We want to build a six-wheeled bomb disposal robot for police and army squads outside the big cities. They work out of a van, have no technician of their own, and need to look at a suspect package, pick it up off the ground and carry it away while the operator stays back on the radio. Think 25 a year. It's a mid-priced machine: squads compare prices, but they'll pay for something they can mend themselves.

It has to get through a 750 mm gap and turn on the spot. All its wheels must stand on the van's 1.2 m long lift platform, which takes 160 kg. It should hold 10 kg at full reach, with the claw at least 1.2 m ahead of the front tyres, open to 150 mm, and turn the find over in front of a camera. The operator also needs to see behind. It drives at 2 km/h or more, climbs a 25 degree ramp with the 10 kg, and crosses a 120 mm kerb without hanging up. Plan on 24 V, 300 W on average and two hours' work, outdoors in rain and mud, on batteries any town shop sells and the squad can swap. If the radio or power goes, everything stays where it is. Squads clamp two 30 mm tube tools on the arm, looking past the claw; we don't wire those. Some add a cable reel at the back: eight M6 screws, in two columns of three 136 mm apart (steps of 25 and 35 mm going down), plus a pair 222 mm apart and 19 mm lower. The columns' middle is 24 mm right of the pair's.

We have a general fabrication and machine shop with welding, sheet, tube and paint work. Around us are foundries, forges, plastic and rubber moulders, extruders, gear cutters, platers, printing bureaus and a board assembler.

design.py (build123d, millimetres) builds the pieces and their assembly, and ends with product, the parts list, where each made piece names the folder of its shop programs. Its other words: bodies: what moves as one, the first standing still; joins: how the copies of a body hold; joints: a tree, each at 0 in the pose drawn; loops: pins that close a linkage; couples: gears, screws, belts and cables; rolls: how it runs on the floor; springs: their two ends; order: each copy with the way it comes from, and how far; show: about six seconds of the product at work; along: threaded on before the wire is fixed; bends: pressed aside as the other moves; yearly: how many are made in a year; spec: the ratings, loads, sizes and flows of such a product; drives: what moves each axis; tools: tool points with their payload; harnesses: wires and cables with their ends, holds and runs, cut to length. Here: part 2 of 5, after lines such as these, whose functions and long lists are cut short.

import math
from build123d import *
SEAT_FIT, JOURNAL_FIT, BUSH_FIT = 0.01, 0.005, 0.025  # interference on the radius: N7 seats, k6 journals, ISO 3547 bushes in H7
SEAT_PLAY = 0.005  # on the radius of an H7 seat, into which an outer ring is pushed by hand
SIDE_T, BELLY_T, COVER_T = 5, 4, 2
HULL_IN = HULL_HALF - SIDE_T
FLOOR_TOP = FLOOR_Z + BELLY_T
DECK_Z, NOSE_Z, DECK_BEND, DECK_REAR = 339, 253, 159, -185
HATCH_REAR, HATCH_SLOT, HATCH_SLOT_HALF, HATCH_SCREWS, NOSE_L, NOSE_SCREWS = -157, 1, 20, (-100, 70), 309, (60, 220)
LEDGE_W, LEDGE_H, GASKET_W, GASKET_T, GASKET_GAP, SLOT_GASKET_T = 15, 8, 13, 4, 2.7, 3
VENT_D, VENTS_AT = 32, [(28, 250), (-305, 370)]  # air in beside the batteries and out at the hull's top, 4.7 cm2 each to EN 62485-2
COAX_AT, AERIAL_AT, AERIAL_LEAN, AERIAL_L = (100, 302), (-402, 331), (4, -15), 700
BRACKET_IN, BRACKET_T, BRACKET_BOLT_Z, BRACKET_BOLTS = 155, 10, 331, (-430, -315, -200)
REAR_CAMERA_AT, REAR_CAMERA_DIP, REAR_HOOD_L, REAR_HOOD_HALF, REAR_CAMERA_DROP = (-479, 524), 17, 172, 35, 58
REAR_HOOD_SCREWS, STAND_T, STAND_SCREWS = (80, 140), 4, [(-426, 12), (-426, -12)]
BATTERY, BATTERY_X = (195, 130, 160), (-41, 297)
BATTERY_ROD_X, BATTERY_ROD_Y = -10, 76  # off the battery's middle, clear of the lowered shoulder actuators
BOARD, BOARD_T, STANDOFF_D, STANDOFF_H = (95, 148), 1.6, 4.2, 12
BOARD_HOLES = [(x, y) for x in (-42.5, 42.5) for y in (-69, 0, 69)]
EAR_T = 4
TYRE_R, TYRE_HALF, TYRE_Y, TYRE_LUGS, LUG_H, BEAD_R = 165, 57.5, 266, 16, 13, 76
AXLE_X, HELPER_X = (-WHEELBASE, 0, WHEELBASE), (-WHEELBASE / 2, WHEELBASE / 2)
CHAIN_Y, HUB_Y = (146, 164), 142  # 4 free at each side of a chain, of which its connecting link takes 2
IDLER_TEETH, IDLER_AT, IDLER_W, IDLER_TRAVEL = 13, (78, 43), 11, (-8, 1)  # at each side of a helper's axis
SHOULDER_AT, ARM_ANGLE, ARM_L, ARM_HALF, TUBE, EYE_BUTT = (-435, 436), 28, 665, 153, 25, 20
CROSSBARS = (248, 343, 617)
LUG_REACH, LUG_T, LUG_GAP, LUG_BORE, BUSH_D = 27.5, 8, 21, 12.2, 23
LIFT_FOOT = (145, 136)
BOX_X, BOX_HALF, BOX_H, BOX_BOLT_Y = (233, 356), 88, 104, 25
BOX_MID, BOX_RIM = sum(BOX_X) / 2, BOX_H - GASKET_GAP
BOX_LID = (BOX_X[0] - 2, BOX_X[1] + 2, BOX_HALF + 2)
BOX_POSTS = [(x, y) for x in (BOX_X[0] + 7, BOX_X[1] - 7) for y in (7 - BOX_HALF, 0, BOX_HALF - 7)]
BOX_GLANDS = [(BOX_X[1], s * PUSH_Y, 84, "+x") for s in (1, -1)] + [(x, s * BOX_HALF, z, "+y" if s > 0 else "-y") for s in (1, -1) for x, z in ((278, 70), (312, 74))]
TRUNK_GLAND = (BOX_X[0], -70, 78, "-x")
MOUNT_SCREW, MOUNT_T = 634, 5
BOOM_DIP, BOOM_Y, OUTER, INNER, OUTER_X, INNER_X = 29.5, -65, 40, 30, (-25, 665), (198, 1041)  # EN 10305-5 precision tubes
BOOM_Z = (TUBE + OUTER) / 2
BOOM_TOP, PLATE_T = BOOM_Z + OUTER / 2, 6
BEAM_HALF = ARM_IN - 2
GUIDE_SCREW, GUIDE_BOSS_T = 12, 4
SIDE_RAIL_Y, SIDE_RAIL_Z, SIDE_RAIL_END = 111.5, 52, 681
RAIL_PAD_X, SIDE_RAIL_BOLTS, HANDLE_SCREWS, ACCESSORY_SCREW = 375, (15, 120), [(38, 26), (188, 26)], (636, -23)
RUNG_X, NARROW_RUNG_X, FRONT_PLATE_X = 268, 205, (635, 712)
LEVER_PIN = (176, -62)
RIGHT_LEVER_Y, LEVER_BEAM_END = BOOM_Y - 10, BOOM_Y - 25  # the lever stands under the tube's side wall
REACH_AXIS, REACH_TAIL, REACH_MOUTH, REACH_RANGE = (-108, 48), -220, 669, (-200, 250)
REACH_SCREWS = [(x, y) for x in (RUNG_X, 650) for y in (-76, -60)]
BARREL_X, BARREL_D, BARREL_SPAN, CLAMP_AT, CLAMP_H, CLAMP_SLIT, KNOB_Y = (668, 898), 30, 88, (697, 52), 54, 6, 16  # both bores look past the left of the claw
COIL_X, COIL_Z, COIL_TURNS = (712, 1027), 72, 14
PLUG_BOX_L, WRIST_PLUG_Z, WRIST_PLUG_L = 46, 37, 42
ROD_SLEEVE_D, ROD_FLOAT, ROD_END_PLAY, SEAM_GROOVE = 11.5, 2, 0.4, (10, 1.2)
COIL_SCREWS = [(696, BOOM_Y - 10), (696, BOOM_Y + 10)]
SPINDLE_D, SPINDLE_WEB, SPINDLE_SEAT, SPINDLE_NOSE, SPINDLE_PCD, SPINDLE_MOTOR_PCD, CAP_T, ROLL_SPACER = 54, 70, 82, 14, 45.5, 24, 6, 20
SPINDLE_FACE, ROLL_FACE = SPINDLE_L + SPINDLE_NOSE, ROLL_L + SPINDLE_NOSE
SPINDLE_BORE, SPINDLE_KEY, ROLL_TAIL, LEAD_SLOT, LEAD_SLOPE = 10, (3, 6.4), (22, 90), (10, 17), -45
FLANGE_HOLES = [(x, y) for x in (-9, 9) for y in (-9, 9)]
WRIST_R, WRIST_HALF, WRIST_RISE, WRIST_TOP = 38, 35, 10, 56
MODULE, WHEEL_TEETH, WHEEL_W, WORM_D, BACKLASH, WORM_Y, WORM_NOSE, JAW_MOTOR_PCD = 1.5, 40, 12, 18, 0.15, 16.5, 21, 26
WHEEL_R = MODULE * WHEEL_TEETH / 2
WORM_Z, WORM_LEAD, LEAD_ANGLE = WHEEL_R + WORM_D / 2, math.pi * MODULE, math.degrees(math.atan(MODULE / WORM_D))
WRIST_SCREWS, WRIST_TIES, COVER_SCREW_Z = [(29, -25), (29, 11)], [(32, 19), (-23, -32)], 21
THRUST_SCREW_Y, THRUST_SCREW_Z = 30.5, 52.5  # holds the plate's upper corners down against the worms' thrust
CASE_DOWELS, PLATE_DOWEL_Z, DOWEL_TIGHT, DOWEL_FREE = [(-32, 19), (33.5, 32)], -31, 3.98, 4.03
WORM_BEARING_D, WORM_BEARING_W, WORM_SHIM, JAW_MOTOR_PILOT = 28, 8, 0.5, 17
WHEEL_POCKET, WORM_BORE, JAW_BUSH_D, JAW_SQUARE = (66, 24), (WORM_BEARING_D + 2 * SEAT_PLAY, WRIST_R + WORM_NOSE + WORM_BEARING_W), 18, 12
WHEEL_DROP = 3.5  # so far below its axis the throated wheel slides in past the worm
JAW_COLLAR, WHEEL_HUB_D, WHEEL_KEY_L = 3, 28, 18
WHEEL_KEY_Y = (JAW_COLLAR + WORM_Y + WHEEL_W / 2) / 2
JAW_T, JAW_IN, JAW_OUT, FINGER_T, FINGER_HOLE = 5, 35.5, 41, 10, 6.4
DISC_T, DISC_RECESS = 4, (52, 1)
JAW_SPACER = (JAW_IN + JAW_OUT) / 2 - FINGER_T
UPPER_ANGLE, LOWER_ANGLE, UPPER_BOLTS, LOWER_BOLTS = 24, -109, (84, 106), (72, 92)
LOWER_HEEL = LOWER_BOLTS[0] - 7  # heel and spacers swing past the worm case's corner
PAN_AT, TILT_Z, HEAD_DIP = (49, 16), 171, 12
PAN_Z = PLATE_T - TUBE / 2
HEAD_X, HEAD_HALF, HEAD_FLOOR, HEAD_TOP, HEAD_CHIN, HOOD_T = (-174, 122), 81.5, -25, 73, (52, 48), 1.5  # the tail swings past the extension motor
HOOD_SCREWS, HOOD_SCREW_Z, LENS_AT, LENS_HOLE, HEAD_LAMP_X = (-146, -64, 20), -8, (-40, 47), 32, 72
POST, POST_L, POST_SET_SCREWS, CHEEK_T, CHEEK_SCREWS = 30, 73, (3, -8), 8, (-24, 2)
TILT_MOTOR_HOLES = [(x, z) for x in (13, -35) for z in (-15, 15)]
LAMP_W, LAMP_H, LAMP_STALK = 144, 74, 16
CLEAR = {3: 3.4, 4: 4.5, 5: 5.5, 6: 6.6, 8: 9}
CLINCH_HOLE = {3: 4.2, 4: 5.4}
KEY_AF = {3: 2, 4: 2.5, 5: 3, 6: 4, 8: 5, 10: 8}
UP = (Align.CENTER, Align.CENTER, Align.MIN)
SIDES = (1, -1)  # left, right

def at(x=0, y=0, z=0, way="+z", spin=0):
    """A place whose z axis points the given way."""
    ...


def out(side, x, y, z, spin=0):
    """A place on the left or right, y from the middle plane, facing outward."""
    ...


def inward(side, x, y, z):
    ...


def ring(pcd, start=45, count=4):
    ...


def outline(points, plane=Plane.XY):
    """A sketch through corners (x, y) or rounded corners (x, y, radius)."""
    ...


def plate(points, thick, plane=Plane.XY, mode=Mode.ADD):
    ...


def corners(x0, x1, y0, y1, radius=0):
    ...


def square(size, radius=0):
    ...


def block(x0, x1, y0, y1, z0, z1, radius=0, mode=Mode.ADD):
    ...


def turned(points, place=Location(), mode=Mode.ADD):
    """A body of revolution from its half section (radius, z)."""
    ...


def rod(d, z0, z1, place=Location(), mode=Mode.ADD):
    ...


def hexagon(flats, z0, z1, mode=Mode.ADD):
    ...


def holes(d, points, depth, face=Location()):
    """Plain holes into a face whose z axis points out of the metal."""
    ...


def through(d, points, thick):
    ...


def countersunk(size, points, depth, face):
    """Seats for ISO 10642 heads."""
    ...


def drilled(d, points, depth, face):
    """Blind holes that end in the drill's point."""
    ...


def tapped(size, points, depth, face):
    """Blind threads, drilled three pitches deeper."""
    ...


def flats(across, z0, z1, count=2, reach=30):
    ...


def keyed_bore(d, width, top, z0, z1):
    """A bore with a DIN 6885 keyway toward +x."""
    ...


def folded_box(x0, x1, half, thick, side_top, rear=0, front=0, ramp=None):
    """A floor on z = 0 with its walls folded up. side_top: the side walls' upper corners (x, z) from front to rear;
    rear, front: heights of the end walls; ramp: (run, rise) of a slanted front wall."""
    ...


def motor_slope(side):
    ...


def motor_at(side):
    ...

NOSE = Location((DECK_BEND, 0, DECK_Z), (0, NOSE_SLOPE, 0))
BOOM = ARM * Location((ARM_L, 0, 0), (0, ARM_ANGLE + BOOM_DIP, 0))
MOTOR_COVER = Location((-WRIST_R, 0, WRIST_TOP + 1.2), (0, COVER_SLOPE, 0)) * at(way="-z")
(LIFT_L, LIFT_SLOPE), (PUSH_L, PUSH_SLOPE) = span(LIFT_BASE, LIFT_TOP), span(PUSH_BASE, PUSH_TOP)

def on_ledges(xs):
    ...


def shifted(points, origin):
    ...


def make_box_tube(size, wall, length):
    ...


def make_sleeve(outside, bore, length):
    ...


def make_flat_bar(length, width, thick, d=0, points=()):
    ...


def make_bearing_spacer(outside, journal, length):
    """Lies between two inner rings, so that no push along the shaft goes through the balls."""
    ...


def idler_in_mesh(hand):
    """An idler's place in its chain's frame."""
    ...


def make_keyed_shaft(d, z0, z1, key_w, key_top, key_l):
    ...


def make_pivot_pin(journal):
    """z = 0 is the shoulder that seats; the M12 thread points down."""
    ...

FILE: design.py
def make_shoulder_pin():
    return make_pivot_pin(BRACKET_IN + BRACKET_T - ARM_HALF + 0.6)


def make_elbow_pin():
    return make_pivot_pin(ARM_HALF - BEAM_HALF + 2)


def make_junction_box():
    with BuildPart() as box:  # a bead of sealant closes the four corner seams
        folded_box(*BOX_X, BOX_HALF, COVER_T, [(BOX_X[1], BOX_RIM), (BOX_X[0], BOX_RIM)], BOX_RIM, BOX_RIM)
        through(CLEAR[5], [(x, s * BOX_BOLT_Y) for x in CROSSBARS[:2] for s in SIDES], COVER_T)
        through(STANDOFF_D, shifted(BOARD_HOLES, (BOX_MID, 0)), COVER_T)
        for gland in BOX_GLANDS:
            holes(12.3, [(0, 0)], COVER_T, at(*gland))
        holes(20.3, [(0, 0)], COVER_T, at(*TRUNK_GLAND))
    return box.part


def make_lid_post():
    return make_flat_bar(10, 10, 12, 4, [(0, 0)])


def make_junction_lid():
    with BuildPart() as lid:
        plate(corners(*BOX_LID, -BOX_LID[2], 3), COVER_T)
        through(5, BOX_POSTS, COVER_T)
    return lid.part


def make_junction_gasket():
    """The posts stand through it and stop the lid."""
    rear, front, half = BOX_LID
    with BuildPart() as gasket:
        plate(corners(rear, front, -half, half, 3), GASKET_T)
        plate(corners(rear + 18, front - 18, 18 - half, half - 18, 3), GASKET_T, mode=Mode.SUBTRACT)
        for post in BOX_POSTS:
            plate(shifted(square(10.2), post), GASKET_T, mode=Mode.SUBTRACT)
    return gasket.part


def make_accessory_plate():
    with BuildPart() as mount:
        plate([(608, 16, 3), (608, -68, 3), (650, -68, 3), (650, -36, 3), (708, -36, 8), (708, 22, 8), (645, 22, 3)], MOUNT_T)
        through(31, [(ARM_L, 0)], MOUNT_T)  # clears the elbow's bush and pin
        through(CLEAR[6], [(MOUNT_SCREW, 0)], MOUNT_T)
        through(6, [ACCESSORY_SCREW], MOUNT_T)
    return mount.part


def make_accessory_socket():
    return make_box_tube(INNER, 2, 32)


# ---------------------------------------------------------------- screw actuators, along x from the rear pin
ALONG = at(way="+x")
CASE_X, NUT_HOME, NUT_L = (22, 86), 28, 16
REACH_NUT = 340
PANCAKE_AT, PANCAKE_BOLTS, CASE_W = (52, 32, 30), [(-18, 11), (18, 11)], 54
TUBE_THREAD, WIPER_THREAD = (28, 12), (25, 7)
CASE_MOUTH = at(CASE_X[1], way="+x")


def pancake_seat(hand=1):
    return out(hand, *PANCAKE_AT, 180 * (hand < 0))


def make_actuator_case(hand=1):
    with BuildPart() as case:
        plate([(-11, -11, 10), (24, -11), (24, 11), (-11, 11, 10)], 20, Plane.XZ.offset(-10))
        plate(corners(*CASE_X, -33, 33, 7), CASE_W, Plane.XZ.offset(-PANCAKE_AT[1] if hand > 0 else PANCAKE_AT[1] - CASE_W))
        for z in (-26, -20, -14, -8):  # ribs
            block(CASE_X[0] + 8, CASE_X[1] - 8, 0, hand * (PANCAKE_AT[1] - CASE_W - 1), z, z + 3)
        holes(4.1, PANCAKE_BOLTS, CASE_W, pancake_seat(hand))
        holes(TUBE_THREAD[0], [(0, 0)], TUBE_THREAD[1], CASE_MOUTH)
        rod(12.1, -10, 10, at(way="+y"), Mode.SUBTRACT)
        rod(24.2, NUT_HOME, CASE_X[1], ALONG, Mode.SUBTRACT)
    return case.part


def make_actuator_motor():
    """A pancake motor with its two bolts through the worm case."""
    with BuildPart() as motor:
        turned([(0, 0), (36, 0), (42, 6), (42, 10), (46, 10), (46, 15), (42, 15), (42, 21, 3), (30, 27, 3), (13, 28), (11, 36, 2), (0, 36)])
        for bolt in PANCAKE_BOLTS:
            turned([(0, 0), (2, 0), (2, -CASE_W), (4, -CASE_W), (4, -CASE_W - 2, 1), (0, -CASE_W - 2)], at(*bolt))
    return motor.part


def wiper_seat(shut):
    return at(shut - 25, way="+x")


def make_actuator_wiper():
    with BuildPart() as wiper:
        add(make_sleeve(29, 20.1, 11))
        rod(WIPER_THREAD[0], 0, WIPER_THREAD[1], mode=Mode.SUBTRACT)
    return wiper.part


def make_actuator_tube(shut, stroke):
    with BuildPart() as tube:
        rod(30, CASE_X[1], shut - 25, ALONG)
        rod(WIPER_THREAD[0], 0, WIPER_THREAD[1], wiper_seat(shut))
        rod(TUBE_THREAD[0], -TUBE_THREAD[1], 0, CASE_MOUTH)
        rod(20.1, 0, shut, ALONG, Mode.SUBTRACT)
        rod(24.2, 0, NUT_HOME + NUT_L + stroke, ALONG, Mode.SUBTRACT)
    return tube.part


def make_actuator_rod(shut):
    """Drawn run in."""
    with BuildPart() as ram:
        rod(24, NUT_HOME, NUT_HOME + NUT_L, ALONG)
        rod(20, NUT_HOME, shut - 6, ALONG)
        rod(22, -10.2, 10.2, at(shut, way="+y"))
        rod(12.1, -11, 11, at(shut, way="+y"), Mode.SUBTRACT)
    return ram.part


def make_extension_tube():
    mouth, seat = REACH_MOUTH - REACH_TAIL, BOOM_TOP + PLATE_T - REACH_AXIS[1]
    with BuildPart() as tube:
        rod(40, CASE_X[1], mouth, ALONG)
        rod(TUBE_THREAD[0], -TUBE_THREAD[1], 0, CASE_MOUTH)
        rod(42, mouth - 6, mouth, ALONG)
        for x, _ in REACH_SCREWS[::2]:  # mounting feet
            block(x - REACH_TAIL - 11, x - REACH_TAIL + 11, 5, 56, seat, seat + 5)
        holes(CLEAR[5], shifted(REACH_SCREWS, (-REACH_TAIL, -REACH_AXIS[0])), 5, at(z=seat + 5))
        rod(28.1, REACH_NUT, mouth, ALONG, Mode.SUBTRACT)
        rod(32.2, REACH_NUT + REACH_RANGE[0], REACH_NUT + NUT_L + REACH_RANGE[1], ALONG, Mode.SUBTRACT)
    return tube.part


def make_extension_rod():
    tip = INNER_X[1] - REACH_TAIL
    with BuildPart() as ram:
        rod(32, REACH_NUT, REACH_NUT + NUT_L, ALONG)
        rod(28, REACH_NUT, tip, ALONG)
        rod(8, tip - 20, tip, ALONG, Mode.SUBTRACT)
    return ram.part


def make_boot():
    """A wrap-round rubber gaiter from the hatch's slot to the actuator's tube, on which its neck is stretched; the origin lies on the hatch."""
    neck = Location((LIFT_FOOT[0], 0, LIFT_FOOT[1] - DECK_Z - COVER_T), (0, 90 - LIFT_SLOPE, 0)) * at(z=365)
    with BuildPart() as boot:
        plate([(HATCH_REAR, -32, 4), (14, -32, 28), (14, 32, 28), (HATCH_REAR, 32, 4)], 2)
        for wall, mode in ((0, Mode.ADD), (2.5, Mode.SUBTRACT)):
            with BuildSketch(Plane((-53, 0, 0))):
                Ellipse(64 - wall, 30 - wall)
            with BuildSketch(Plane(neck)):
                Ellipse(16.6 - wall, 16.5 - wall)
            loft(mode=mode)
        block(HATCH_REAR, neck.position.X, -0.3, 0.3, 0, 100, mode=Mode.SUBTRACT)  # a zip closes this seam
    return boot.part


# ---------------------------------------------------------------- boom
RUNG_Y = (BOOM_Y - OUTER / 2, SIDE_RAIL_Y - TUBE / 2)
SLIDE = OUTER - 4.7  # passes the narrowest bore that the tube's standard allows
GUIDE_FLANGE, GUIDE_SLEEVE, SLIDER_SHOE = square(OUTER - 1, 4), square(SLIDE, 2.5), square(SLIDE, 3)
LEVER_X = LEVER_PIN[0] + LUG_REACH
MOUTH = BOOM * at(OUTER_X[1], BOOM_Y, BOOM_Z, "+x")
GUIDE_FACES = [at(OUTER / 2, 0, -GUIDE_SCREW, "+x"), at(0, OUTER / 2, -GUIDE_SCREW, "+y")]
KNOBS, CLAMP_OUTLINE = [(0, s * KNOB_Y) for s in SIDES], corners(-64, 64, 0, CLAMP_H, 8)


def make_elbow_beam():
    with BuildPart() as beam:
        Box(TUBE, TUBE, 2 * BEAM_HALF)
        for face in (at(z=BEAM_HALF), at(z=-BEAM_HALF, way="-z")):
            tapped(12, [(0, 0)], 22, face)
    return beam.part


def make_outer_boom():
    length = OUTER_X[1] - OUTER_X[0]
    with BuildPart() as boom:
        add(make_box_tube(OUTER, 2, length))
        for face in GUIDE_FACES:
            holes(CLEAR[4], [(0, 0)], 2, at(z=length) * face)
    return boom.part


def make_guide_boss():
    return make_flat_bar(16, 12, GUIDE_BOSS_T, 4, [(0, 0)])


def make_inner_boom():
    with BuildPart() as boom:
        add(make_box_tube(INNER, 2, INNER_X[1] - INNER_X[0]))
        holes(6, [(0, 0)], INNER, at(0, INNER / 2, 12, "+y"))
    return boom.part


def seam_groove(top):
    """Room for the weld bead inside the outer boom, which is laid to the right."""
    width, depth = SEAM_GROOVE
    block(-width / 2, width / 2, -OUTER / 2, depth - SLIDE / 2, -24, top, mode=Mode.SUBTRACT)


def make_boom_guide():
    """Lines the mouth of the outer boom; z = 0 is the tube's end."""
    with BuildPart() as guide:
        plate(GUIDE_FLANGE, 4)
        plate(GUIDE_SLEEVE, 24, Plane.XY.offset(-24))
        seam_groove(4)
        plate(square(INNER + 0.6, 4), 28, Plane.XY.offset(-24), Mode.SUBTRACT)
        for face in GUIDE_FACES:
            holes(4.2, [(0, 0)], 6, face)
    return guide.part


def make_boom_slider():
    """Plugs the tail of the inner boom; z = 0 is the tube's end."""
    with BuildPart() as slider:
        plate(SLIDER_SHOE, 24, Plane.XY.offset(-24))
        seam_groove(0)
        plate(square(INNER - 4.6, 3), 22)
        holes(6, [(0, 0)], INNER, at(0, INNER / 2, 12, "+y"))
    return slider.part


def make_side_rail():
    with BuildPart() as rail:
        add(make_box_tube(TUBE, 2, SIDE_RAIL_END + TUBE / 2))
        holes(CLEAR[8], [(0, x + TUBE / 2) for x in SIDE_RAIL_BOLTS], TUBE, at(0, -TUBE / 2, 0, "-y"))
    return rail.part


def make_rail_post():
    return make_flat_bar(20, 20, SIDE_RAIL_Z - TUBE)


def make_rail_pad():
    return make_flat_bar(55, 20, 16)


def make_rung():
    with BuildPart() as rung:
        plate(corners(RUNG_X - 13, RUNG_X + 13, *RUNG_Y), PLATE_T)
        through(5, REACH_SCREWS[:2], PLATE_T)
    return rung.part


def make_narrow_rung():
    return make_flat_bar(RUNG_Y[1] - RUNG_Y[0], 10, PLATE_T)


def make_front_plate():
    with BuildPart() as front:
        plate(corners(*FRONT_PLATE_X, *RUNG_Y, 3), PLATE_T)
        through(5, REACH_SCREWS[2:], PLATE_T)
        through(CLEAR[6], shifted(KNOBS, CLAMP_AT), PLATE_T)
        through(4, COIL_SCREWS, PLATE_T)
    return front.part


def make_lever_plate(top):
    foot = LEVER_PIN[1] + TUBE / 2
    with BuildPart() as lever:
        plate([(LEVER_X - 11, foot), (LEVER_X + 11, foot), (LEVER_X + 11 + 0.7 * (top - foot), top), (LEVER_X - 18, top)], PLATE_T)
    return lever.part


def make_right_lever():
    return make_lever_plate(BOOM_Z - OUTER / 2)


def make_left_lever():
    return make_lever_plate(SIDE_RAIL_Z - TUBE / 2)


def make_lever_beam():
    return make_box_tube(TUBE, 3, SIDE_RAIL_Y + TUBE / 2 - LEVER_BEAM_END)


def make_pan_platform():
    with BuildPart() as platform:
        plate([(TUBE / 2 - PAN_AT[0], -32), (32, -32, 20), (32, 32, 20), (TUBE / 2 - PAN_AT[0], 32)], PLATE_T)
        through(CLEAR[4], ring(SPINDLE_PCD, 0), PLATE_T)
    return platform.part


def make_boom_handle():
    with BuildPart() as handle:
        plate([(30, 0), (46, 0), (46, 22, 5), (180, 22, 5), (180, 0), (196, 0), (196, 34, 8), (30, 34, 8)], LUG_T)
        through(6, HANDLE_SCREWS, LUG_T)
    return handle.part


def make_cable_tube():
    return make_sleeve(20, 17, 280)


def make_accessory_barrel():
    return make_sleeve(BARREL_D, BARREL_D - 6, BARREL_X[1] - BARREL_X[0])


def make_barrel_cap():
    with BuildPart() as cap:
        turned([(0, -40), (18, -40), (21, -37), (21, 13), (19, 15), (BARREL_D / 2 + 0.05, 15), (BARREL_D / 2 + 0.05, 0), (0, 0)])
        drilled(20, [(0, 0)], 25, Location())
    return cap.part


def make_barrel_clamp():
    """Two slit collars in one block, each drawn shut by its knob."""
    jaw = (CLAMP_H - CLAMP_SLIT) / 2
    with BuildPart() as clamp:
        plate(CLAMP_OUTLINE, 28, Plane.YZ.offset(-14))
        holes(BARREL_D, [(-CLAMP_H / 2, s * BARREL_SPAN / 2) for s in SIDES], 28, at(14, way="+x"))
        block(-14, 14, -BARREL_SPAN / 2, BARREL_SPAN / 2, jaw, jaw + CLAMP_SLIT, mode=Mode.SUBTRACT)
        block(-14, 14, -CLAMP_SLIT / 2, CLAMP_SLIT / 2, jaw, CLAMP_H, mode=Mode.SUBTRACT)
        holes(CLEAR[6], KNOBS, jaw, at(z=CLAMP_H))
        through(6, KNOBS, jaw)
    return clamp.part


def make_clamp_knob():
    with BuildPart() as knob:
        turned([(0, -38), (3, -38), (3, 0), (7, 0), (7, 5), (11, 6), (11, 14, 2), (0, 14)])
        holes(5, ring(25, 0, 8), 10, at(z=15))
    return knob.part


ROD_EAR = (REACH_AXIS[0] - BOOM_Y, REACH_AXIS[1] - BOOM_Z)
PLUG_BOX_SCREWS, WRIST_SOCKET = [(-10.7, 52), (10.7, 52)], at(0, 58, WRIST_PLUG_Z, "+y")


def make_end_plate():
    x, y = ROD_EAR
    with BuildPart() as end:
        plate([(-20, -29, 18), (29, -29, 22), (29, 22, 10), (16, 30, 4), (16, 58, 3), (5.5, 58), (5.5, 33, 5), (-5.5, 33, 5), (-5.5, 58), (-16, 58, 3),
               (-16, y + 14, 4), (x - 14, y + 14, 12), (x - 14, y - 8, 12)], PLATE_T)
        through(CLEAR[4], ring(SPINDLE_PCD, 0) + PLUG_BOX_SCREWS, PLATE_T)
        through(ROD_SLEEVE_D + 2 * ROD_FLOAT, [ROD_EAR], PLATE_T)
        through(ROLL_TAIL[0] + 2, [(0, 0)], PLATE_T)
    return end.part


def make_rod_sleeve():
    """The rod's screw clamps this and not the end plate, so that the rod floats and carries only thrust."""
    return make_sleeve(ROD_SLEEVE_D, 8.2, PLATE_T + ROD_END_PLAY)


def make_coil_socket():
    """The moulded block at the boom end of the coiled cable."""
    with BuildPart() as socket:
        block(680, COIL_X[0], BOOM_Y - 15, BOOM_Y + 15, 0, 25, 3)
        through(CLEAR[4], COIL_SCREWS, 25)
    return socket.part


def make_plug_box():
    """The moulded block at the wrist end of the coiled cable."""
    with BuildPart() as box:
        block(-16, 16, 30, 58, 0, PLUG_BOX_L, 3)
        rod(12, 0, 8, WRIST_SOCKET)
        for y in (38, 50):  # heads of its own screws
            turned([(0, 0), (4, 0), (4, 2, 1.5), (0, 2)], at(-16, y, 22, "-x"))
        rod(10, COIL_X[1] - INNER_X[1] - PLATE_T, 0, at(0, COIL_Z - BOOM_Z))
        through(4, PLUG_BOX_SCREWS, 12)
    return box.part


def make_coiled_cable():
    length, lead_in, radius = COIL_X[1] - COIL_X[0], 8, 10
    pitch = (length - 2 * lead_in) / COIL_TURNS
    with BuildPart() as turn:
        with BuildLine() as path:
            Helix(pitch, pitch, radius)
        with BuildSketch(Plane(path.line @ 0, z_dir=path.line % 0)):
            Circle(3)
        sweep(path=path.wire(), is_frenet=True)
    with BuildPart() as cable:
        with Locations(*[(0, 0, lead_in + k * pitch) for k in range(COIL_TURNS)]):
            add(turn.part)
        for z in (0, length - lead_in - 5):  # moulded ends
            block(-5, radius + 5, -5, 5, z, z + lead_in + 5, 4)
    return cable.part


# ---------------------------------------------------------------- spindle unit
LEAD_HOLE = at(z=12, spin=LEAD_SLOPE) * at(SPINDLE_D / 2, way="+x")


def lead_slot(mode):
    """Open to the housing's foot, so that the motor slides in with its lead on."""
    width, height = LEAD_SLOT
    plate(corners(0, SPINDLE_D, -width / 2, width / 2), height, Plane(at(spin=LEAD_SLOPE)), mode)


def make_spindle_housing(top):
    """A 38 mm gear motor sits behind the web, two 6003 bearings before it."""
    r, seat = SPINDLE_D / 2, 17.5 + SEAT_PLAY
    with BuildPart() as housing:
        turned([(19.5, 0), (r - 0.5, 0), (r, 0.5), (r, top - 0.5), (r - 0.5, top), (18, top), (seat, top - 0.5), (seat, SPINDLE_SEAT), (15.8, SPINDLE_SEAT), (15.8, SPINDLE_WEB + 4),
                (8, SPINDLE_WEB + 4), (8, SPINDLE_WEB), (19.2, SPINDLE_WEB), (19.2, 0.3)])
        tapped(4, ring(SPINDLE_PCD, 0), 12, at(way="-z"))
        tapped(4, ring(SPINDLE_PCD, 0), 12, at(z=top))
        through(CLEAR[3], ring(SPINDLE_MOTOR_PCD), SPINDLE_WEB + 4)
        lead_slot(Mode.SUBTRACT)
    return housing.part


def make_slot_grommet():
    with BuildPart() as grommet:
        add(make_sleeve(SPINDLE_D, 39, LEAD_SLOT[1]))
        lead_slot(Mode.INTERSECT)
        holes(6.2, [(0, 0)], 11, LEAD_HOLE)
    return grommet.part


def make_spindle(top):
    journal, seat, face = 8.5 + JOURNAL_FIT, SPINDLE_SEAT, top + SPINDLE_NOSE
    with BuildPart() as spindle:
        turned([(0, seat - 4), (8, seat - 4), (journal, seat - 3.5), (journal, seat - 1.1), (8.1, seat - 1.1), (8.1, seat), (journal, seat), (journal, top), (9.7, top), (10, top + 0.8),
                (10, top + CAP_T + 1), (17, top + CAP_T + 1), (17, face), (0, face)])
        keyed_bore(SPINDLE_BORE, *SPINDLE_KEY, seat - 4, face)
        holes(5, FLANGE_HOLES, 8, at(z=face))
    return spindle.part


def make_roll_spacer():
    return make_bearing_spacer(22, 17, ROLL_SPACER)


def make_bearing_cap():
    """Holds the bearings in and seats a 20 x 30 x 5 seal."""
    r = SPINDLE_D / 2
    with BuildPart() as cap:
        turned([(15, 0), (r, 0), (r, CAP_T - 0.3), (r - 0.3, CAP_T), (15.5, CAP_T), (15, CAP_T - 0.5)])
        through(CLEAR[4], ring(SPINDLE_PCD, 0), CAP_T)
    return cap.part


def make_gear_motor(d, length, pilot, shaft, pcd):
    with BuildPart() as motor:
        turned([(0, -length), (d / 2 - 1, -length), (d / 2, 1 - length), (d / 2, 0), (pilot / 2, 0), (pilot / 2, 2), (shaft / 2 + 0.03, 2), (shaft / 2 + 0.03, -6),
                (shaft / 2 + 2.1, -6), (shaft / 2 + 2.1, -10), (0, -10)])
        holes(3, ring(pcd), 8)
    return motor.part


def make_spindle_motor_shaft():
    return make_keyed_shaft(SPINDLE_BORE - 0.02, -10, 38, SPINDLE_KEY[0], 6.2, 28)


def make_pan_motor():
    return make_gear_motor(38, 68, 15.9, SPINDLE_BORE, SPINDLE_MOTOR_PCD)


def make_roll_motor():
    """Its gearbox fills the housing; motor, brake and encoder reach back into the inner boom."""
    with BuildPart() as motor:
        add(make_pan_motor())
        rod(ROLL_TAIL[0], -68 - ROLL_TAIL[1], -68)
    return motor.part


# ---------------------------------------------------------------- wrist and claw
def make_wrist_plate():
    """x to the left, y up; z = 0 is its rear face."""
    half = WRIST_HALF - 1
    with BuildPart() as back:
        plate(corners(-half, half, -WRIST_R, WRIST_TOP, 3), PLATE_T)
        countersunk(5, shifted(FLANGE_HOLES, (0, -WRIST_RISE)), PLATE_T, at(z=PLATE_T))
        for s in SIDES:
            through(JAW_MOTOR_PILOT, [(s * WORM_Y, WORM_Z)], PLATE_T)
            countersunk(3, shifted(ring(JAW_MOTOR_PCD), (s * WORM_Y, WORM_Z)), PLATE_T, at(z=PLATE_T))
            through(CLEAR[5], [(s * y, z) for y, z in WRIST_SCREWS], PLATE_T)
            through(CLEAR[3], [(s * THRUST_SCREW_Y, THRUST_SCREW_Z)], PLATE_T)
            through(DOWEL_FREE, [(s * WORM_Y, PLATE_DOWEL_Z)], PLATE_T)
            tapped(3, [(0, 0)], 7, at(s * half, COVER_SCREW_Z, PLATE_T / 2, "+x" if s > 0 else "-x"))
    return back.part


def wheel_pocket():
    """Drawn out downward, so that the wheel goes in after the worm."""
    with BuildSketch(Plane.XZ, mode=Mode.PRIVATE) as pocket:
        with Locations((0, -WHEEL_DROP / 2)):
            SlotCenterToCenter(WHEEL_DROP, WHEEL_POCKET[0], rotation=90)
    return pocket.sketch


def make_wrist_housing(side):
    """One half of the worm case, open toward the middle plane."""
    split_face, rear = inward(side, 0, 0, 0), at(-WRIST_R, way="-x")
    with BuildPart() as half:
        plate([(-WRIST_R, -WRIST_R), (WRIST_R, -WRIST_R, WRIST_R), (WRIST_R, WRIST_TOP, 12), (-WRIST_R, WRIST_TOP)], WRIST_HALF, Plane.XZ.offset(-WRIST_HALF * (side > 0)))
        extrude(wheel_pocket(), WHEEL_POCKET[1], dir=(0, side, 0), mode=Mode.SUBTRACT)
        holes(JAW_BUSH_D, [(0, 0)], WRIST_HALF, split_face)
        holes(WORM_BORE[0], [(WORM_Z, side * WORM_Y)], WORM_BORE[1], rear)  # seats two 7001 bearings, face to face
        holes(20, [(WORM_Z, side * WORM_Y)], WORM_BORE[1] + 1, rear)
        drilled(DOWEL_TIGHT, [(PLATE_DOWEL_Z, side * WORM_Y)], 6.5, rear)
        for x, z in CASE_DOWELS:
            drilled(DOWEL_FREE if side > 0 else DOWEL_TIGHT, [(0, 0)], 6.5, inward(side, x, 0, z))
        tapped(5, [(z, side * y) for y, z in WRIST_SCREWS], 12, rear)
        tapped(3, [(THRUST_SCREW_Z, side * THRUST_SCREW_Y)], 8, rear)
        for x, z in WRIST_TIES:
            if side > 0:
                tapped(4, [(0, 0)], 12, inward(side, x, 0, z))
            else:
                holes(CLEAR[4], [(0, 0)], WRIST_HALF, out(side, x, WRIST_HALF, z))
                holes(8, [(0, 0)], 5, out(side, x, WRIST_HALF, z))
    return half.part


WORM_THREAD, WORM_NECK, DOG_SLOT = (-12, 11), 7, (4.1, 7.5)
WORM_ENDS = (WORM_SHIM - WRIST_R, WORM_NOSE + WORM_BEARING_W)
WORM_TAIL, WORM_ROOT, WORM_TIP, WORM_JOURNAL = WORM_ENDS[0] + WORM_BEARING_W, WORM_D / 2 - 1.25 * MODULE, WORM_D / 2 + MODULE, 6 + JOURNAL_FIT
WORM_BLANK = [(0, WORM_ENDS[0]), (5.5, WORM_ENDS[0]), (WORM_JOURNAL, WORM_ENDS[0] + 0.5), (WORM_JOURNAL, WORM_TAIL), (WORM_NECK, WORM_TAIL),
              (WORM_NECK, WORM_THREAD[0]), (WORM_TIP, WORM_THREAD[0]), (WORM_TIP, WORM_THREAD[1]), (WORM_NECK, WORM_THREAD[1]),
              (WORM_NECK, WORM_NOSE), (WORM_JOURNAL, WORM_NOSE), (WORM_JOURNAL, WORM_ENDS[1] - 0.5), (5.5, WORM_ENDS[1]), (0, WORM_ENDS[1])]
WORM_GAP = WORM_LEAD / 2 - 2.5 * MODULE * math.tan(math.radians(20))  # width of the groove's floor


def make_worm():
    tip, flank = WORM_TIP, (2.25 * MODULE + 0.3) * math.tan(math.radians(20))
    with BuildPart() as groove:
        with BuildLine() as path:
            Helix(WORM_LEAD, WORM_LEAD, WORM_D / 2)
        section = [(WORM_ROOT, -WORM_GAP / 2), (tip + 0.3, -WORM_GAP / 2 - flank), (tip + 0.3, WORM_GAP / 2 + flank), (WORM_ROOT, WORM_GAP / 2)]
        sweep(outline(section, Plane.XZ), path.wire(), is_frenet=True)
    with BuildPart() as worm:
        turned(WORM_BLANK, at(spin=100))
        for k in range(-4, 3):
            add(Pos(0, 0, k * WORM_LEAD) * groove.part, mode=Mode.SUBTRACT)
        block(-7, 7, -DOG_SLOT[0] / 2, DOG_SLOT[0] / 2, -WRIST_R, WORM_BLANK[0][1] + DOG_SLOT[1], mode=Mode.SUBTRACT)  # dog slot for the motor's shaft
    return worm.part


def make_worm_bearing_ring(seat):
    gap = 0.05 * (seat == WORM_BEARING_D)
    with BuildPart() as race:
        turned([(seat / 2, 0), (12 + gap, 0), (8 + gap, WORM_BEARING_W), (seat / 2, WORM_BEARING_W)])
    return race.part


def make_worm_wheel():
    """A throated wheel: its teeth curve round the worm, which touches them near their middle."""
    r, pressure, outside, hob = WHEEL_R, math.radians(20), WHEEL_R + 1.5 * MODULE, 0.85 * WORM_D
    radii = (r - 1.2 * MODULE, r, outside + 0.5)

    def flank(radius, hand):
        roll = math.acos(r * math.cos(pressure) / radius)
        half = math.pi / 2 / WHEEL_TEETH + BACKLASH / 2 / r - math.tan(pressure) + pressure + math.tan(roll) - roll
        return ring(2 * radius, hand * math.degrees(half), 1)[0]

    hob_axis = Axis((r + hob, 0, 0), (0, 1, 0))
    with BuildPart() as cut:
        with BuildSketch():
            with BuildLine():
                for hand in SIDES:
                    ThreePointArc(*[flank(q, hand) for q in radii])
                for q in radii[::2]:
                    Line(flank(q, -1), flank(q, 1))
            make_face()
        revolve(axis=hob_axis, revolution_arc=110)
    gap = cut.part.rotate(hob_axis, -55).rotate(Axis.X, -LEAD_ANGLE)
    with BuildPart() as wheel:
        rod(2 * outside, -WHEEL_W / 2, WHEEL_W / 2)
        Torus(WORM_Z, WORM_D / 2 - MODULE, mode=Mode.SUBTRACT)
        with PolarLocations(0, WHEEL_TEETH, 180 / WHEEL_TEETH):
            add(gap, mode=Mode.SUBTRACT)
        rod(WHEEL_HUB_D, JAW_COLLAR - WORM_Y, 0)
        keyed_bore(16, 5, 10.3, -WORM_Y, WHEEL_W)
    return wheel.part


def make_jaw_shaft():
    """z runs outward from the wrist's middle plane."""
    end = JAW_OUT + JAW_T + 0.5
    with BuildPart() as shaft:
        turned([(0, 0.2), (10.5, 0.2), (11, 0.7), (11, JAW_COLLAR), (7.985, JAW_COLLAR), (7.985, JAW_OUT - 0.6), (7.6, JAW_OUT - 0.2), (5.97, JAW_OUT - 0.2), (5.97, end - 0.4), (5.6, end), (0, end)])
        flats(JAW_SQUARE, JAW_IN, JAW_OUT, 4)
        with BuildSketch(Plane.YZ.offset(5)):  # DIN 6885 keyway
            with Locations((0, WHEEL_KEY_Y)):
                SlotOverall(WHEEL_KEY_L, 5, rotation=90)
        extrude(amount=4, mode=Mode.SUBTRACT)
        drilled(6.05, [(0, 0)], 9, at(z=0.2, way="-z"))
        tapped(6, [(0, 0)], 12, at(z=end))
    return shaft.part


def make_jaw_arm(bolts, driven):
    with BuildPart() as arm:
        plate([(-16, -16, 15), (16, -16, 20), (36, -11, 20), (bolts[1] + 10, -11, 5), (bolts[1] + 10, 11, 5), (36, 11, 20), (16, 16, 20), (-16, 16, 15)], JAW_T)
        with BuildSketch():
            Circle(8.05 if driven else 6)
            if driven:
                Rectangle(JAW_SQUARE + 0.1, JAW_SQUARE + 0.1, mode=Mode.INTERSECT)
        extrude(amount=JAW_T, mode=Mode.SUBTRACT)
        through(FINGER_HOLE, [(x, 0) for x in bolts], JAW_T)
    return arm.part


def serrated(start, end, count, depth=1.5):
    """Corners of a toothed edge; the metal lies to its left."""
    step = (Vector(*end) - Vector(*start)) / (2 * count)
    notch = Vector(-step.Y, step.X).normalized() * depth
    return [tuple(Vector(*start) + step * k + notch * (k % 2))[:2] for k in range(2 * count + 1)]

def make_upper_finger():
    with BuildPart() as finger:
        plate([(76, 8, 7), (76, -9, 7), (101, -11, 8), (117, -46, 60), *serrated((119, -58), (124, -88), 5), (130, -88, 2), (141, -44, 70), (119, 8, 12)], FINGER_T)
        through(FINGER_HOLE, [(x, 0) for x in UPPER_BOLTS], FINGER_T)
    return finger.part


def make_lower_finger():
    with BuildPart() as finger:
        plate([(LOWER_HEEL, -8, 6), (96, -8, 12), (130, 58, 12), (109, 108, 2), *serrated((103, 106), (105, 88), 3), (97, 80, 1), (107, 72), (108, 58, 6), (88, 28, 20), (LOWER_HEEL, 20, 6)], FINGER_T)
        through(FINGER_HOLE, [(x, 0) for x in LOWER_BOLTS], FINGER_T)
    return finger.part


def make_jaw_spacer():
    return make_sleeve(11, FINGER_HOLE, JAW_SPACER)


def make_wrist_disc():
    size, depth = DISC_RECESS
    with BuildPart() as disc:
        add(make_sleeve(2 * WRIST_R, CLEAR[6], DISC_T))
        holes(size, [(0, 0)], depth, at(z=DISC_T))
    return disc.part


COVER_GROMMET = (-34, 0)


def make_motor_cover():
    """Drawn lying on its roof, from its front edge."""
    with BuildPart() as cover:
        folded_box(-80, 0, WRIST_HALF, 1, [(0, 3), (5, 41, 2), (-8, 41, 2), (-80, 48)], rear=46)
        for s in SIDES:
            holes(CLEAR[3], [(0, 0)], 1, MOTOR_COVER.inverse() * out(s, -WRIST_R - PLATE_T / 2, WRIST_HALF, COVER_SCREW_Z))
        through(9, [COVER_GROMMET], 1)
    return cover.part


def make_dog_shaft():
    with BuildPart() as shaft:
        rod(8, -10, 13.5)
        rod(12, -10, -6.05)
        flats(4, 5, 13.5)
        chamfer(shaft.faces().sort_by(Axis.Z)[-1].edges().filter_by(GeomType.LINE), 0.6)
    return shaft.part


# ---------------------------------------------------------------- camera head
POST_AXIS = TILT_Z - PAN_Z - SPINDLE_FACE
CHEEK_Y = POST / 2 + 1.2
CAMERA_FOOT = (45, LENS_AT[0])


def make_tilt_post():
    with BuildPart() as post:
        Box(POST, POST, POST_L, align=UP)
        through(CLEAR[5], FLANGE_HOLES, POST_L)
        holes(8, [(0, 0)], POST, at(0, POST / 2, POST_AXIS, "+y"))
        holes(5, [(0, y) for y in POST_SET_SCREWS], POST_L - POST_AXIS, at(z=POST_L))
    return post.part


def make_tilt_cheek():
    floor = HEAD_FLOOR + COVER_T
    with BuildPart() as cheek:
        plate([(-44, floor), (22, floor), (22, 23, 5), (-44, 23, 5)], CHEEK_T)
        through(10, [(0, 0)], CHEEK_T)
        countersunk(4, TILT_MOTOR_HOLES, CHEEK_T, at(z=CHEEK_T))
        tapped(4, [(x, 0) for x in CHEEK_SCREWS], 10, at(0, floor, CHEEK_T / 2, "-y"))
    return cheek.part


def make_head_tray():
    x0, x1, half = HEAD_X[0] + 4, HEAD_X[1] - HEAD_CHIN[0], HEAD_HALF - HOOD_T
    with BuildPart() as tray:
        folded_box(x0, x1, half, COVER_T, [(x1 - 2 * COVER_T, 28), (x0, 28)], ramp=(HEAD_CHIN[0] - 3, HEAD_CHIN[1] - 3))
        block(-52, 52, -CHEEK_Y, CHEEK_Y, 0, COVER_T, 1, Mode.SUBTRACT)
        through(CLEAR[4], [(x, s * (CHEEK_Y + CHEEK_T / 2)) for x in CHEEK_SCREWS for s in SIDES], COVER_T)
        through(CLEAR[6], [CAMERA_FOOT], COVER_T)
        through(12.3, [HEAD_GLAND], COVER_T)
        for s in SIDES:
            for x in HOOD_SCREWS:
                holes(CLINCH_HOLE[3], [(0, 0)], COVER_T, out(s, x, half, HOOD_SCREW_Z - HEAD_FLOOR))
    return tray.part


def make_head_hood():
    """Drawn lying on its roof."""
    height = HEAD_TOP - HEAD_FLOOR
    brow = height - HEAD_CHIN[1]
    with BuildPart() as hood:  # a bead of sealant closes the corner seams and bend reliefs
        folded_box(*HEAD_X, HEAD_HALF, HOOD_T, [(HEAD_X[1], brow), (HEAD_X[1] - HEAD_CHIN[0], height), (HEAD_X[0], height)], height, brow)
        for s in SIDES:
            for x in HOOD_SCREWS:
                holes(3.8, [(0, 0)], HOOD_T, out(s, x, HEAD_HALF, HEAD_TOP - HOOD_SCREW_Z))
        holes(LENS_HOLE, [(0, 0)], HOOD_T, at(HEAD_X[1], -LENS_AT[0], HEAD_TOP - LENS_AT[1], "+x"))
        through(CLEAR[8], [(HEAD_LAMP_X, 0)], HOOD_T)
    return hood.part


def make_tilt_motor():
    """A worm gear motor; z = 0 is its mounting face."""
    with BuildPart() as motor:
        block(-40, 18, -20, 20, -33, 0, 3)
        rod(31.5, 40, 104, at(z=-17, way="-x"))
        holes(4, TILT_MOTOR_HOLES, 10)
        holes(8.06, [(0, 0)], 20)
    return motor.part


def make_tilt_shaft():
    with BuildPart() as shaft:
        rod(8, -20, 25)
        block(-5, 5, 3, 5, 12, 25, mode=Mode.SUBTRACT)
    return shaft.part


def make_head_camera():
    """A zoom camera on its pedestal; the origin is the pedestal's thread."""
    axis = LENS_AT[1] - HEAD_FLOOR - COVER_T
    with BuildPart() as camera:
        rod(28, 0, axis - 20)
        plate(corners(-24, 24, axis - 21, axis + 21, 4), 80, Plane.YZ.offset(-25))
        rod(34, 55, 70, at(z=axis, way="+x"))
        rod(6, 0, 12, mode=Mode.SUBTRACT)
    return camera.part


def make_rear_camera():
    half = REAR_HOOD_HALF - HOOD_T
    with BuildPart() as camera:
        plate(corners(-half, half, -REAR_CAMERA_DROP, -20, 4), 80, Plane.YZ.offset(72))
        rod(34, 36, 72, at(z=-39, way="+x"))
        holes(6, [(115, 0)], 12, at(z=-REAR_CAMERA_DROP, way="-z"))
        for s in SIDES:
            for x in REAR_HOOD_SCREWS:
                holes(3, [(0, 0)], 7, out(s, x, half, -40))
    return camera.part


def make_lamp_foot():
    with BuildPart() as foot:
        rod(8, -12, 0)
        hexagon(19, 0, 5)
        block(-7, 7, -9, 9, 5, LAMP_STALK)
        rod(16, -9, 9, at(z=LAMP_STALK, way="+y"))
        rod(8, -15, 15, at(z=LAMP_STALK, way="+y"))
    return foot.part


def make_lamp_body():
    """Shines along +x; the origin is its swivel."""
    middle = LAMP_H / 2 + 9
    with BuildPart() as lamp:
        for x, less, radius in ((-34, 36, 16), (-26, 16, 18), (-6, 3, 16), (24, 0, 14)):
            with BuildSketch(Plane.YZ.offset(x)):
                with Locations((0, middle)):
                    RectangleRounded(LAMP_W - less, LAMP_H - less, radius)
        loft()
        plate(corners(-1.5 - LAMP_W / 2, LAMP_W / 2 + 1.5, 7.5, LAMP_H + 10.5, 15), 6, Plane.YZ.offset(18))  # bezel
        for y in (-14, 9):
            plate([(-9, -9, 8), (9, -9, 8), (9, 16), (-9, 16)], 5, Plane.XZ.offset(y))
        rod(8, -15, 15, at(way="+y"), Mode.SUBTRACT)
    return lamp.part


def make_lamp_lens():
    with BuildPart() as lens:
        plate(corners(4 - LAMP_W / 2, LAMP_W / 2 - 4, 13, LAMP_H + 5, 11), 4, Plane.YZ.offset(24))
        fillet(lens.faces().sort_by(Axis.X)[-1].edges(), 3)
        for y in range(-48, 49, 12):  # flutes
            plate([(27.2, y), (28.4, y - 3), (28.4, y + 3)], LAMP_H - 20, Plane.XY.offset(19), Mode.SUBTRACT)
    return lens.part


# ---------------------------------------------------------------- bought electrics
def make_battery():
    with BuildPart() as battery:  # BCI size U1
        Box(*BATTERY, align=UP)
        fillet(battery.edges().filter_by(Axis.Z), 6)
        for s in SIDES:
            rod(16, BATTERY[2], BATTERY[2] + 5, at(80, s * 40))
    return battery.part


def make_eared_unit(length, width, height, ears):
    """A boxed unit on a foot with two screw holes."""
    x, y = (max(abs(p[k]) + 6 for p in ears) for k in (0, 1))
    with BuildPart() as unit:
        block(-max(x, length / 2), max(x, length / 2), -max(y, width / 2), max(y, width / 2), 0, EAR_T, 3)
        block(-length / 2, length / 2, -width / 2, width / 2, EAR_T, height, 3)
        through(CLEAR[4], ears, EAR_T)
    return unit.part


def make_panel_part(thread, depth, front):
    """A switch or socket for a round hole; front: its half section above the panel."""
    with BuildPart() as part:
        turned([(0, -depth), (thread / 2 - 1, -depth), (thread / 2 - 1, -11), (thread / 2, -11), (thread / 2, 0), *front])
    return part.part


def make_key_switch():
    with BuildPart() as switch:
        add(make_panel_part(22, 36, [(15, 0), (15, 5), (13, 8), (9.5, 8), (9.5, 6), (0, 6)]))
        block(-1, 1, -5, 5, 0, 6, mode=Mode.SUBTRACT)
    return switch.part


def make_breaker():
    """z = 0 is the inside of the panel; the toggle stands outside in its rubber boot."""
    with BuildPart() as breaker:
        block(-32, 32, -20, 20, -22, 0, 3)
        turned([(0, 0), (11, 0), (11, 12), (8, 12), (7, 18), (4, 20), (4, 32, 3), (0, 32)])
    return breaker.part


def make_vent():
    r = VENT_D / 2
    with BuildPart() as vent:
        for y in (-9, 0, 9):  # louvres
            plate([(y - 4, -6), (y - 3, -6), (y + 4, 5), (y + 3, 5)], VENT_D, Plane.YZ.offset(-r))
        rod(VENT_D - 2, -6, 5, mode=Mode.INTERSECT)
        turned([(r - 2.5, -11), (r, -11), (r, 0), (r + 3, 0), (r + 3, 6, 2), (r - 2.5, 6)])
    return vent.part


def make_panel_nut(thread):
    with BuildPart() as nut:
        hexagon(thread + 3, 0, 3)
        Hole(thread / 2)
    return nut.part


def make_gland(thread, cable):
    with BuildPart() as gland:
        turned([(0, -6), (thread / 2, -6), (thread / 2, 15), (thread / 2 - 1.5, 18), (0, 18)])
        hexagon(thread + 3, 0, 4)
        hexagon(thread + 3, 7, 14)
        Hole(cable / 2)
    return gland.part


def make_grommet():
    with BuildPart() as grommet:
        turned([(2.9, -2), (6.5, -2), (6.5, 0), (4.5, 0), (4.5, 1), (5.5, 1), (5.5, 2), (2.9, 2)])
    return grommet.part


def make_tie_mount():
    with BuildPart() as mount:
        plate(square(19, 2), 1.5)
        plate(corners(-6, 6, -4, 4), 5)
        block(-3, 3, -4, 4, 1.5, 3.5, mode=Mode.SUBTRACT)
    return mount.part


def make_trunk_plug():
    """Its ring screws onto the socket in the deck's wall."""
    with BuildPart() as plug:
        turned([(10, 3), (14, 3), (14, 15), (12, 16), (12, 38), (9, 42), (9, 50), (0, 50), (0, 12), (10, 12)])
    return plug.part


def make_wrist_plug():
    with BuildPart() as plug:
        turned([(6, 0), (7.5, 0), (7.5, 11), (6, 12), (7, 14), (7, 34), (5, WRIST_PLUG_L), (0, WRIST_PLUG_L), (0, 8), (6, 8)])
    return plug.part


AERIAL_STAND = Location((-10, 28, 22), (*AERIAL_LEAN, 0))


def make_whip_aerial():
    """The origin is the hole of its foot."""
    with BuildPart() as aerial:
        plate(corners(-17, 12, -11, 45, 4), 3, Plane.XZ.offset(-3))
        block(-17, -3, 0, 13, 28, 40)
        turned([(0, 0), (21, 0, 3), (21, 32, 8), (7, 40), (5, 62), (1.3, 66), (1.3, AERIAL_L), (0, AERIAL_L)], AERIAL_STAND)
        rod(CLEAR[8], 0, 3, at(way="+y"), Mode.SUBTRACT)
    return aerial.part


# ---------------------------------------------------------------- standard parts
def make_screw(standard, d, length):
    r = d / 2
    cap, dome = {3: 5.5, 4: 7, 5: 8.5, 6: 10, 8: 13, 10: 16}[d] / 2, {3: 5.7, 4: 7.6, 5: 9.5, 6: 10.5, 8: 14, 10: 17.5}[d] / 2
    head = {"ISO4762": [(r, 0), (cap, 0), (cap, 0.9 * d), (cap - 0.1 * d, d)],
            "ISO7380": [(r, 0), (dome, 0), (dome, 0.1 * d), (0.8 * dome, 0.36 * d), (0.42 * d, 0.55 * d)],
            "ISO10642": [(r, -0.62 * d), (1.12 * d, 0)],
            "ISO4026": [(r, 0)]}[standard]
    top = head[-1][1]
    with BuildPart() as screw:
        turned([(0, -length), (0.8 * r, -length), (r, 0.2 * r - length), *head, (0, top)])
        hexagon(KEY_AF[d] if standard != "ISO4026" else r, top - 0.45 * d, top, Mode.SUBTRACT)
    return screw.part


def make_wing_screw(d, length):
    wing = [tuple(v * d for v in p) for p in ((0.8, 0.2), (2.8, 1.2, 0.6), (2.2, 2.8, 0.6), (0.4, 1.2))]
    with BuildPart() as screw:  # DIN 316
        turned([(0, -length), (d / 2, -length), (d / 2, 0), (1.1 * d, 0), (0.9 * d, 1.3 * d), (0, 1.3 * d)])
        plate(wing + [(-x, *rest) for x, *rest in wing[::-1]], 0.56 * d, Plane.XZ.offset(-0.28 * d))
    return screw.part


def make_clinch_nut(d):
    outside, height = {3: (6.3, 1.5), 4: (7.9, 2)}[d]
    with BuildPart() as nut:
        rod(outside, 0, height)
        rod(CLINCH_HOLE[d], -0.9, 0)
        Hole(d / 2)
    return nut.part


def make_lock_nut(d):
    across, body, height = {5: (8, 4.7, 6.2), 6: (10, 5.2, 7), 8: (13, 6.8, 9.2), 10: (16, 8.4, 11.4), 16: (24, 14.8, 19.6)}[d]
    with BuildPart() as nut:
        hexagon(across, 0, body)
        turned([(0, body), (0.47 * across, body), (0.4 * across, height), (0, height)])
        Hole(d / 2)
    return nut.part


def make_flanged_bush(bore, outside, length, flange):
    """z = 0 is the face of its housing; the flange lies above."""
    wall = (outside - bore) / 2
    with BuildPart() as bush:
        turned([(bore / 2, wall - length), (outside / 2 + BUSH_FIT, wall - length), (outside / 2 + BUSH_FIT, 0), (flange / 2, 0), (flange / 2, wall), (bore / 2, wall)])
    return bush.part


def make_circlip(groove, thick):
    with BuildPart() as clip:
        rod(groove + 4.4, 0, thick, at(-0.4))
        rod(groove, 0, thick, mode=Mode.SUBTRACT)
        block(0, groove, -1, 1, 0, thick, mode=Mode.SUBTRACT)
    return clip.part


def make_key(size, length):
    with BuildPart() as key:
        with BuildSketch(Plane.YZ):
            SlotOverall(length, size, rotation=90)
        extrude(amount=size)
    return key.part


def make_pin(d, length):
    with BuildPart() as pin:
        rod(d, 0, length)
        chamfer(pin.edges().filter_by(GeomType.CIRCLE), 0.4)
    return pin.part


def make_battery_rod():
    with BuildPart() as stud:
        rod(6, -175, 0)
    return stud.part


def make_clevis_pin():
    grip = LUG_GAP + 2 * LUG_T + 0.3
    with BuildPart() as pin:
        turned([(0, -42), (5.2, -42), (6, -41), (6, -grip - 1.1), (5.75, -grip - 1.1), (5.75, -grip), (6, -grip), (6, 0), (9, 0), (9, 3), (0, 3)])
    return pin.part


def make_shaft_seal(shaft, outside, width):
    r, rim = shaft / 2, outside / 2
    with BuildPart() as seal:
        turned([(r, 1), (r + 1.5, 1), (r + 2.5, width - 1.5), (rim - 1.5, width - 1.5), (rim - 1.5, 0), (rim, 0), (rim, width), (r, width)])
    return seal.part


# Socket screws without a lock nut, and the four pivot pins, go in with medium thread lock.
SCREWS = {
    "Housing screw": "ISO10642 M5x20", "Drive motor screw": "ISO7380 M5x16", "Sprocket set screw": "ISO4026 M5x8", "Disc screw": "ISO10642 M6x16",
    "Long idler bolt": "ISO4762 M10x60", "Short idler bolt": "ISO4762 M10x40", "Blanking screw": "ISO7380 M4x5", "Accessory screw": "ISO7380 M6x8", "Accessory bolt": "ISO7380 M8x40",
    "Cover screw": "ISO7380 M5x12", "Deck screw": "ISO7380 M5x10", "Tray screw": "ISO7380 M5x10", "Unit screw": "ISO7380 M4x8", "Board screw": "ISO7380 M3x6", "Reel screw": "ISO7380 M6x8",
    "Bracket bolt": "ISO7380 M8x50", "Aerial screw": "ISO7380 M8x12", "Rail bolt": "ISO7380 M6x35", "Mast screw": "ISO4762 M8x60", "Stand screw": "ISO7380 M5x16", "Camera screw": "ISO7380 M6x12",
    "Hood screw": "ISO7380 M3x6", "Box bolt": "ISO7380 M5x35", "Lid screw": "ISO7380 M4x10", "Guide screw": "ISO7380 M4x8",
    "Extension screw": "ISO7380 M5x10", "Clamp screw": "ISO7380 M6x16", "Rod screw": "ISO4762 M8x25", "Spindle screw": "ISO4762 M4x16", "Cap screw": "ISO7380 M4x16",
    "Spindle motor screw": "ISO7380 M3x10", "Socket screw": "ISO4762 M4x30", "Plug box screw": "ISO4762 M4x16", "Flange screw": "ISO10642 M5x12",
    "Jaw motor screw": "ISO10642 M3x12", "Wrist screw": "ISO4762 M5x16", "Thrust screw": "ISO4762 M3x12", "Wrist tie screw": "ISO4762 M4x40", "Shaft screw": "ISO7380 M6x12",
    "Finger bolt": "ISO4762 M6x100", "Post screw": "ISO4762 M5x80", "Post set screw": "ISO4026 M5x10", "Tilt motor screw": "ISO10642 M4x16", "Cheek screw": "ISO7380 M4x10",
}


def screws(name, places):
    standard, size = SCREWS[name].split(" M")
    return copies(make_screw(standard, *map(int, size.split("x"))), places)


def copies(piece, places):
    return [place * piece for place in places]


def on(frames, *places):
    """Each of the places in each of the frames."""
    return [frame * place for frame in frames for place in places]


def spots(points, z=0, way="+z"):
    return [at(x, y, z, way) for x, y in points]


HEAD_GLAND = (-150, 30)
FLIP = at(way="-z")
AXLES = [out(s, x, 0, TYRE_R) for s in SIDES for x in AXLE_X]
HELPERS = [out(s, x, 0, TYRE_R) for s in SIDES for x in HELPER_X]
AXLE_CHAINS = [at(x, s * y, TYRE_R, "-y") for s in SIDES for x, y in zip(HELPER_X, CHAIN_Y[::-1])]
IDLERS = on(AXLE_CHAINS, idler_in_mesh(-1), idler_in_mesh(1))
REAR_POSTS, FRONT_POSTS = ([out(s, x + hand * IDLER_AT[0], 0, TYRE_R + IDLER_AT[1]) for s in SIDES for hand in (-1, 1)] for x in HELPER_X)
MOTORS = [out(s, motor_at(s)[0], HULL_IN, motor_at(s)[1]) for s in SIDES]
PINIONS = [out(s, motor_at(s)[0], CHAIN_Y[0], motor_at(s)[1], motor_slope(s) + 180) for s in SIDES]
LEDGE_PAIR, NOSE_SEAT = spots(on_ledges([0]), -LEDGE_H), NOSE * at(z=-GASKET_GAP)
BATTERIES = [at(BATTERY_X[0], 0, FLOOR_TOP), at(BATTERY_X[1], 0, FLOOR_TOP, spin=180)]
BATTERY_BARS = on(BATTERIES, at(BATTERY_ROD_X, 0, BATTERY[2], spin=90))
BATTERY_RODS = [at(bar.position.X, s * BATTERY_ROD_Y, FLOOR_TOP) for bar in BATTERY_BARS for s in SIDES]
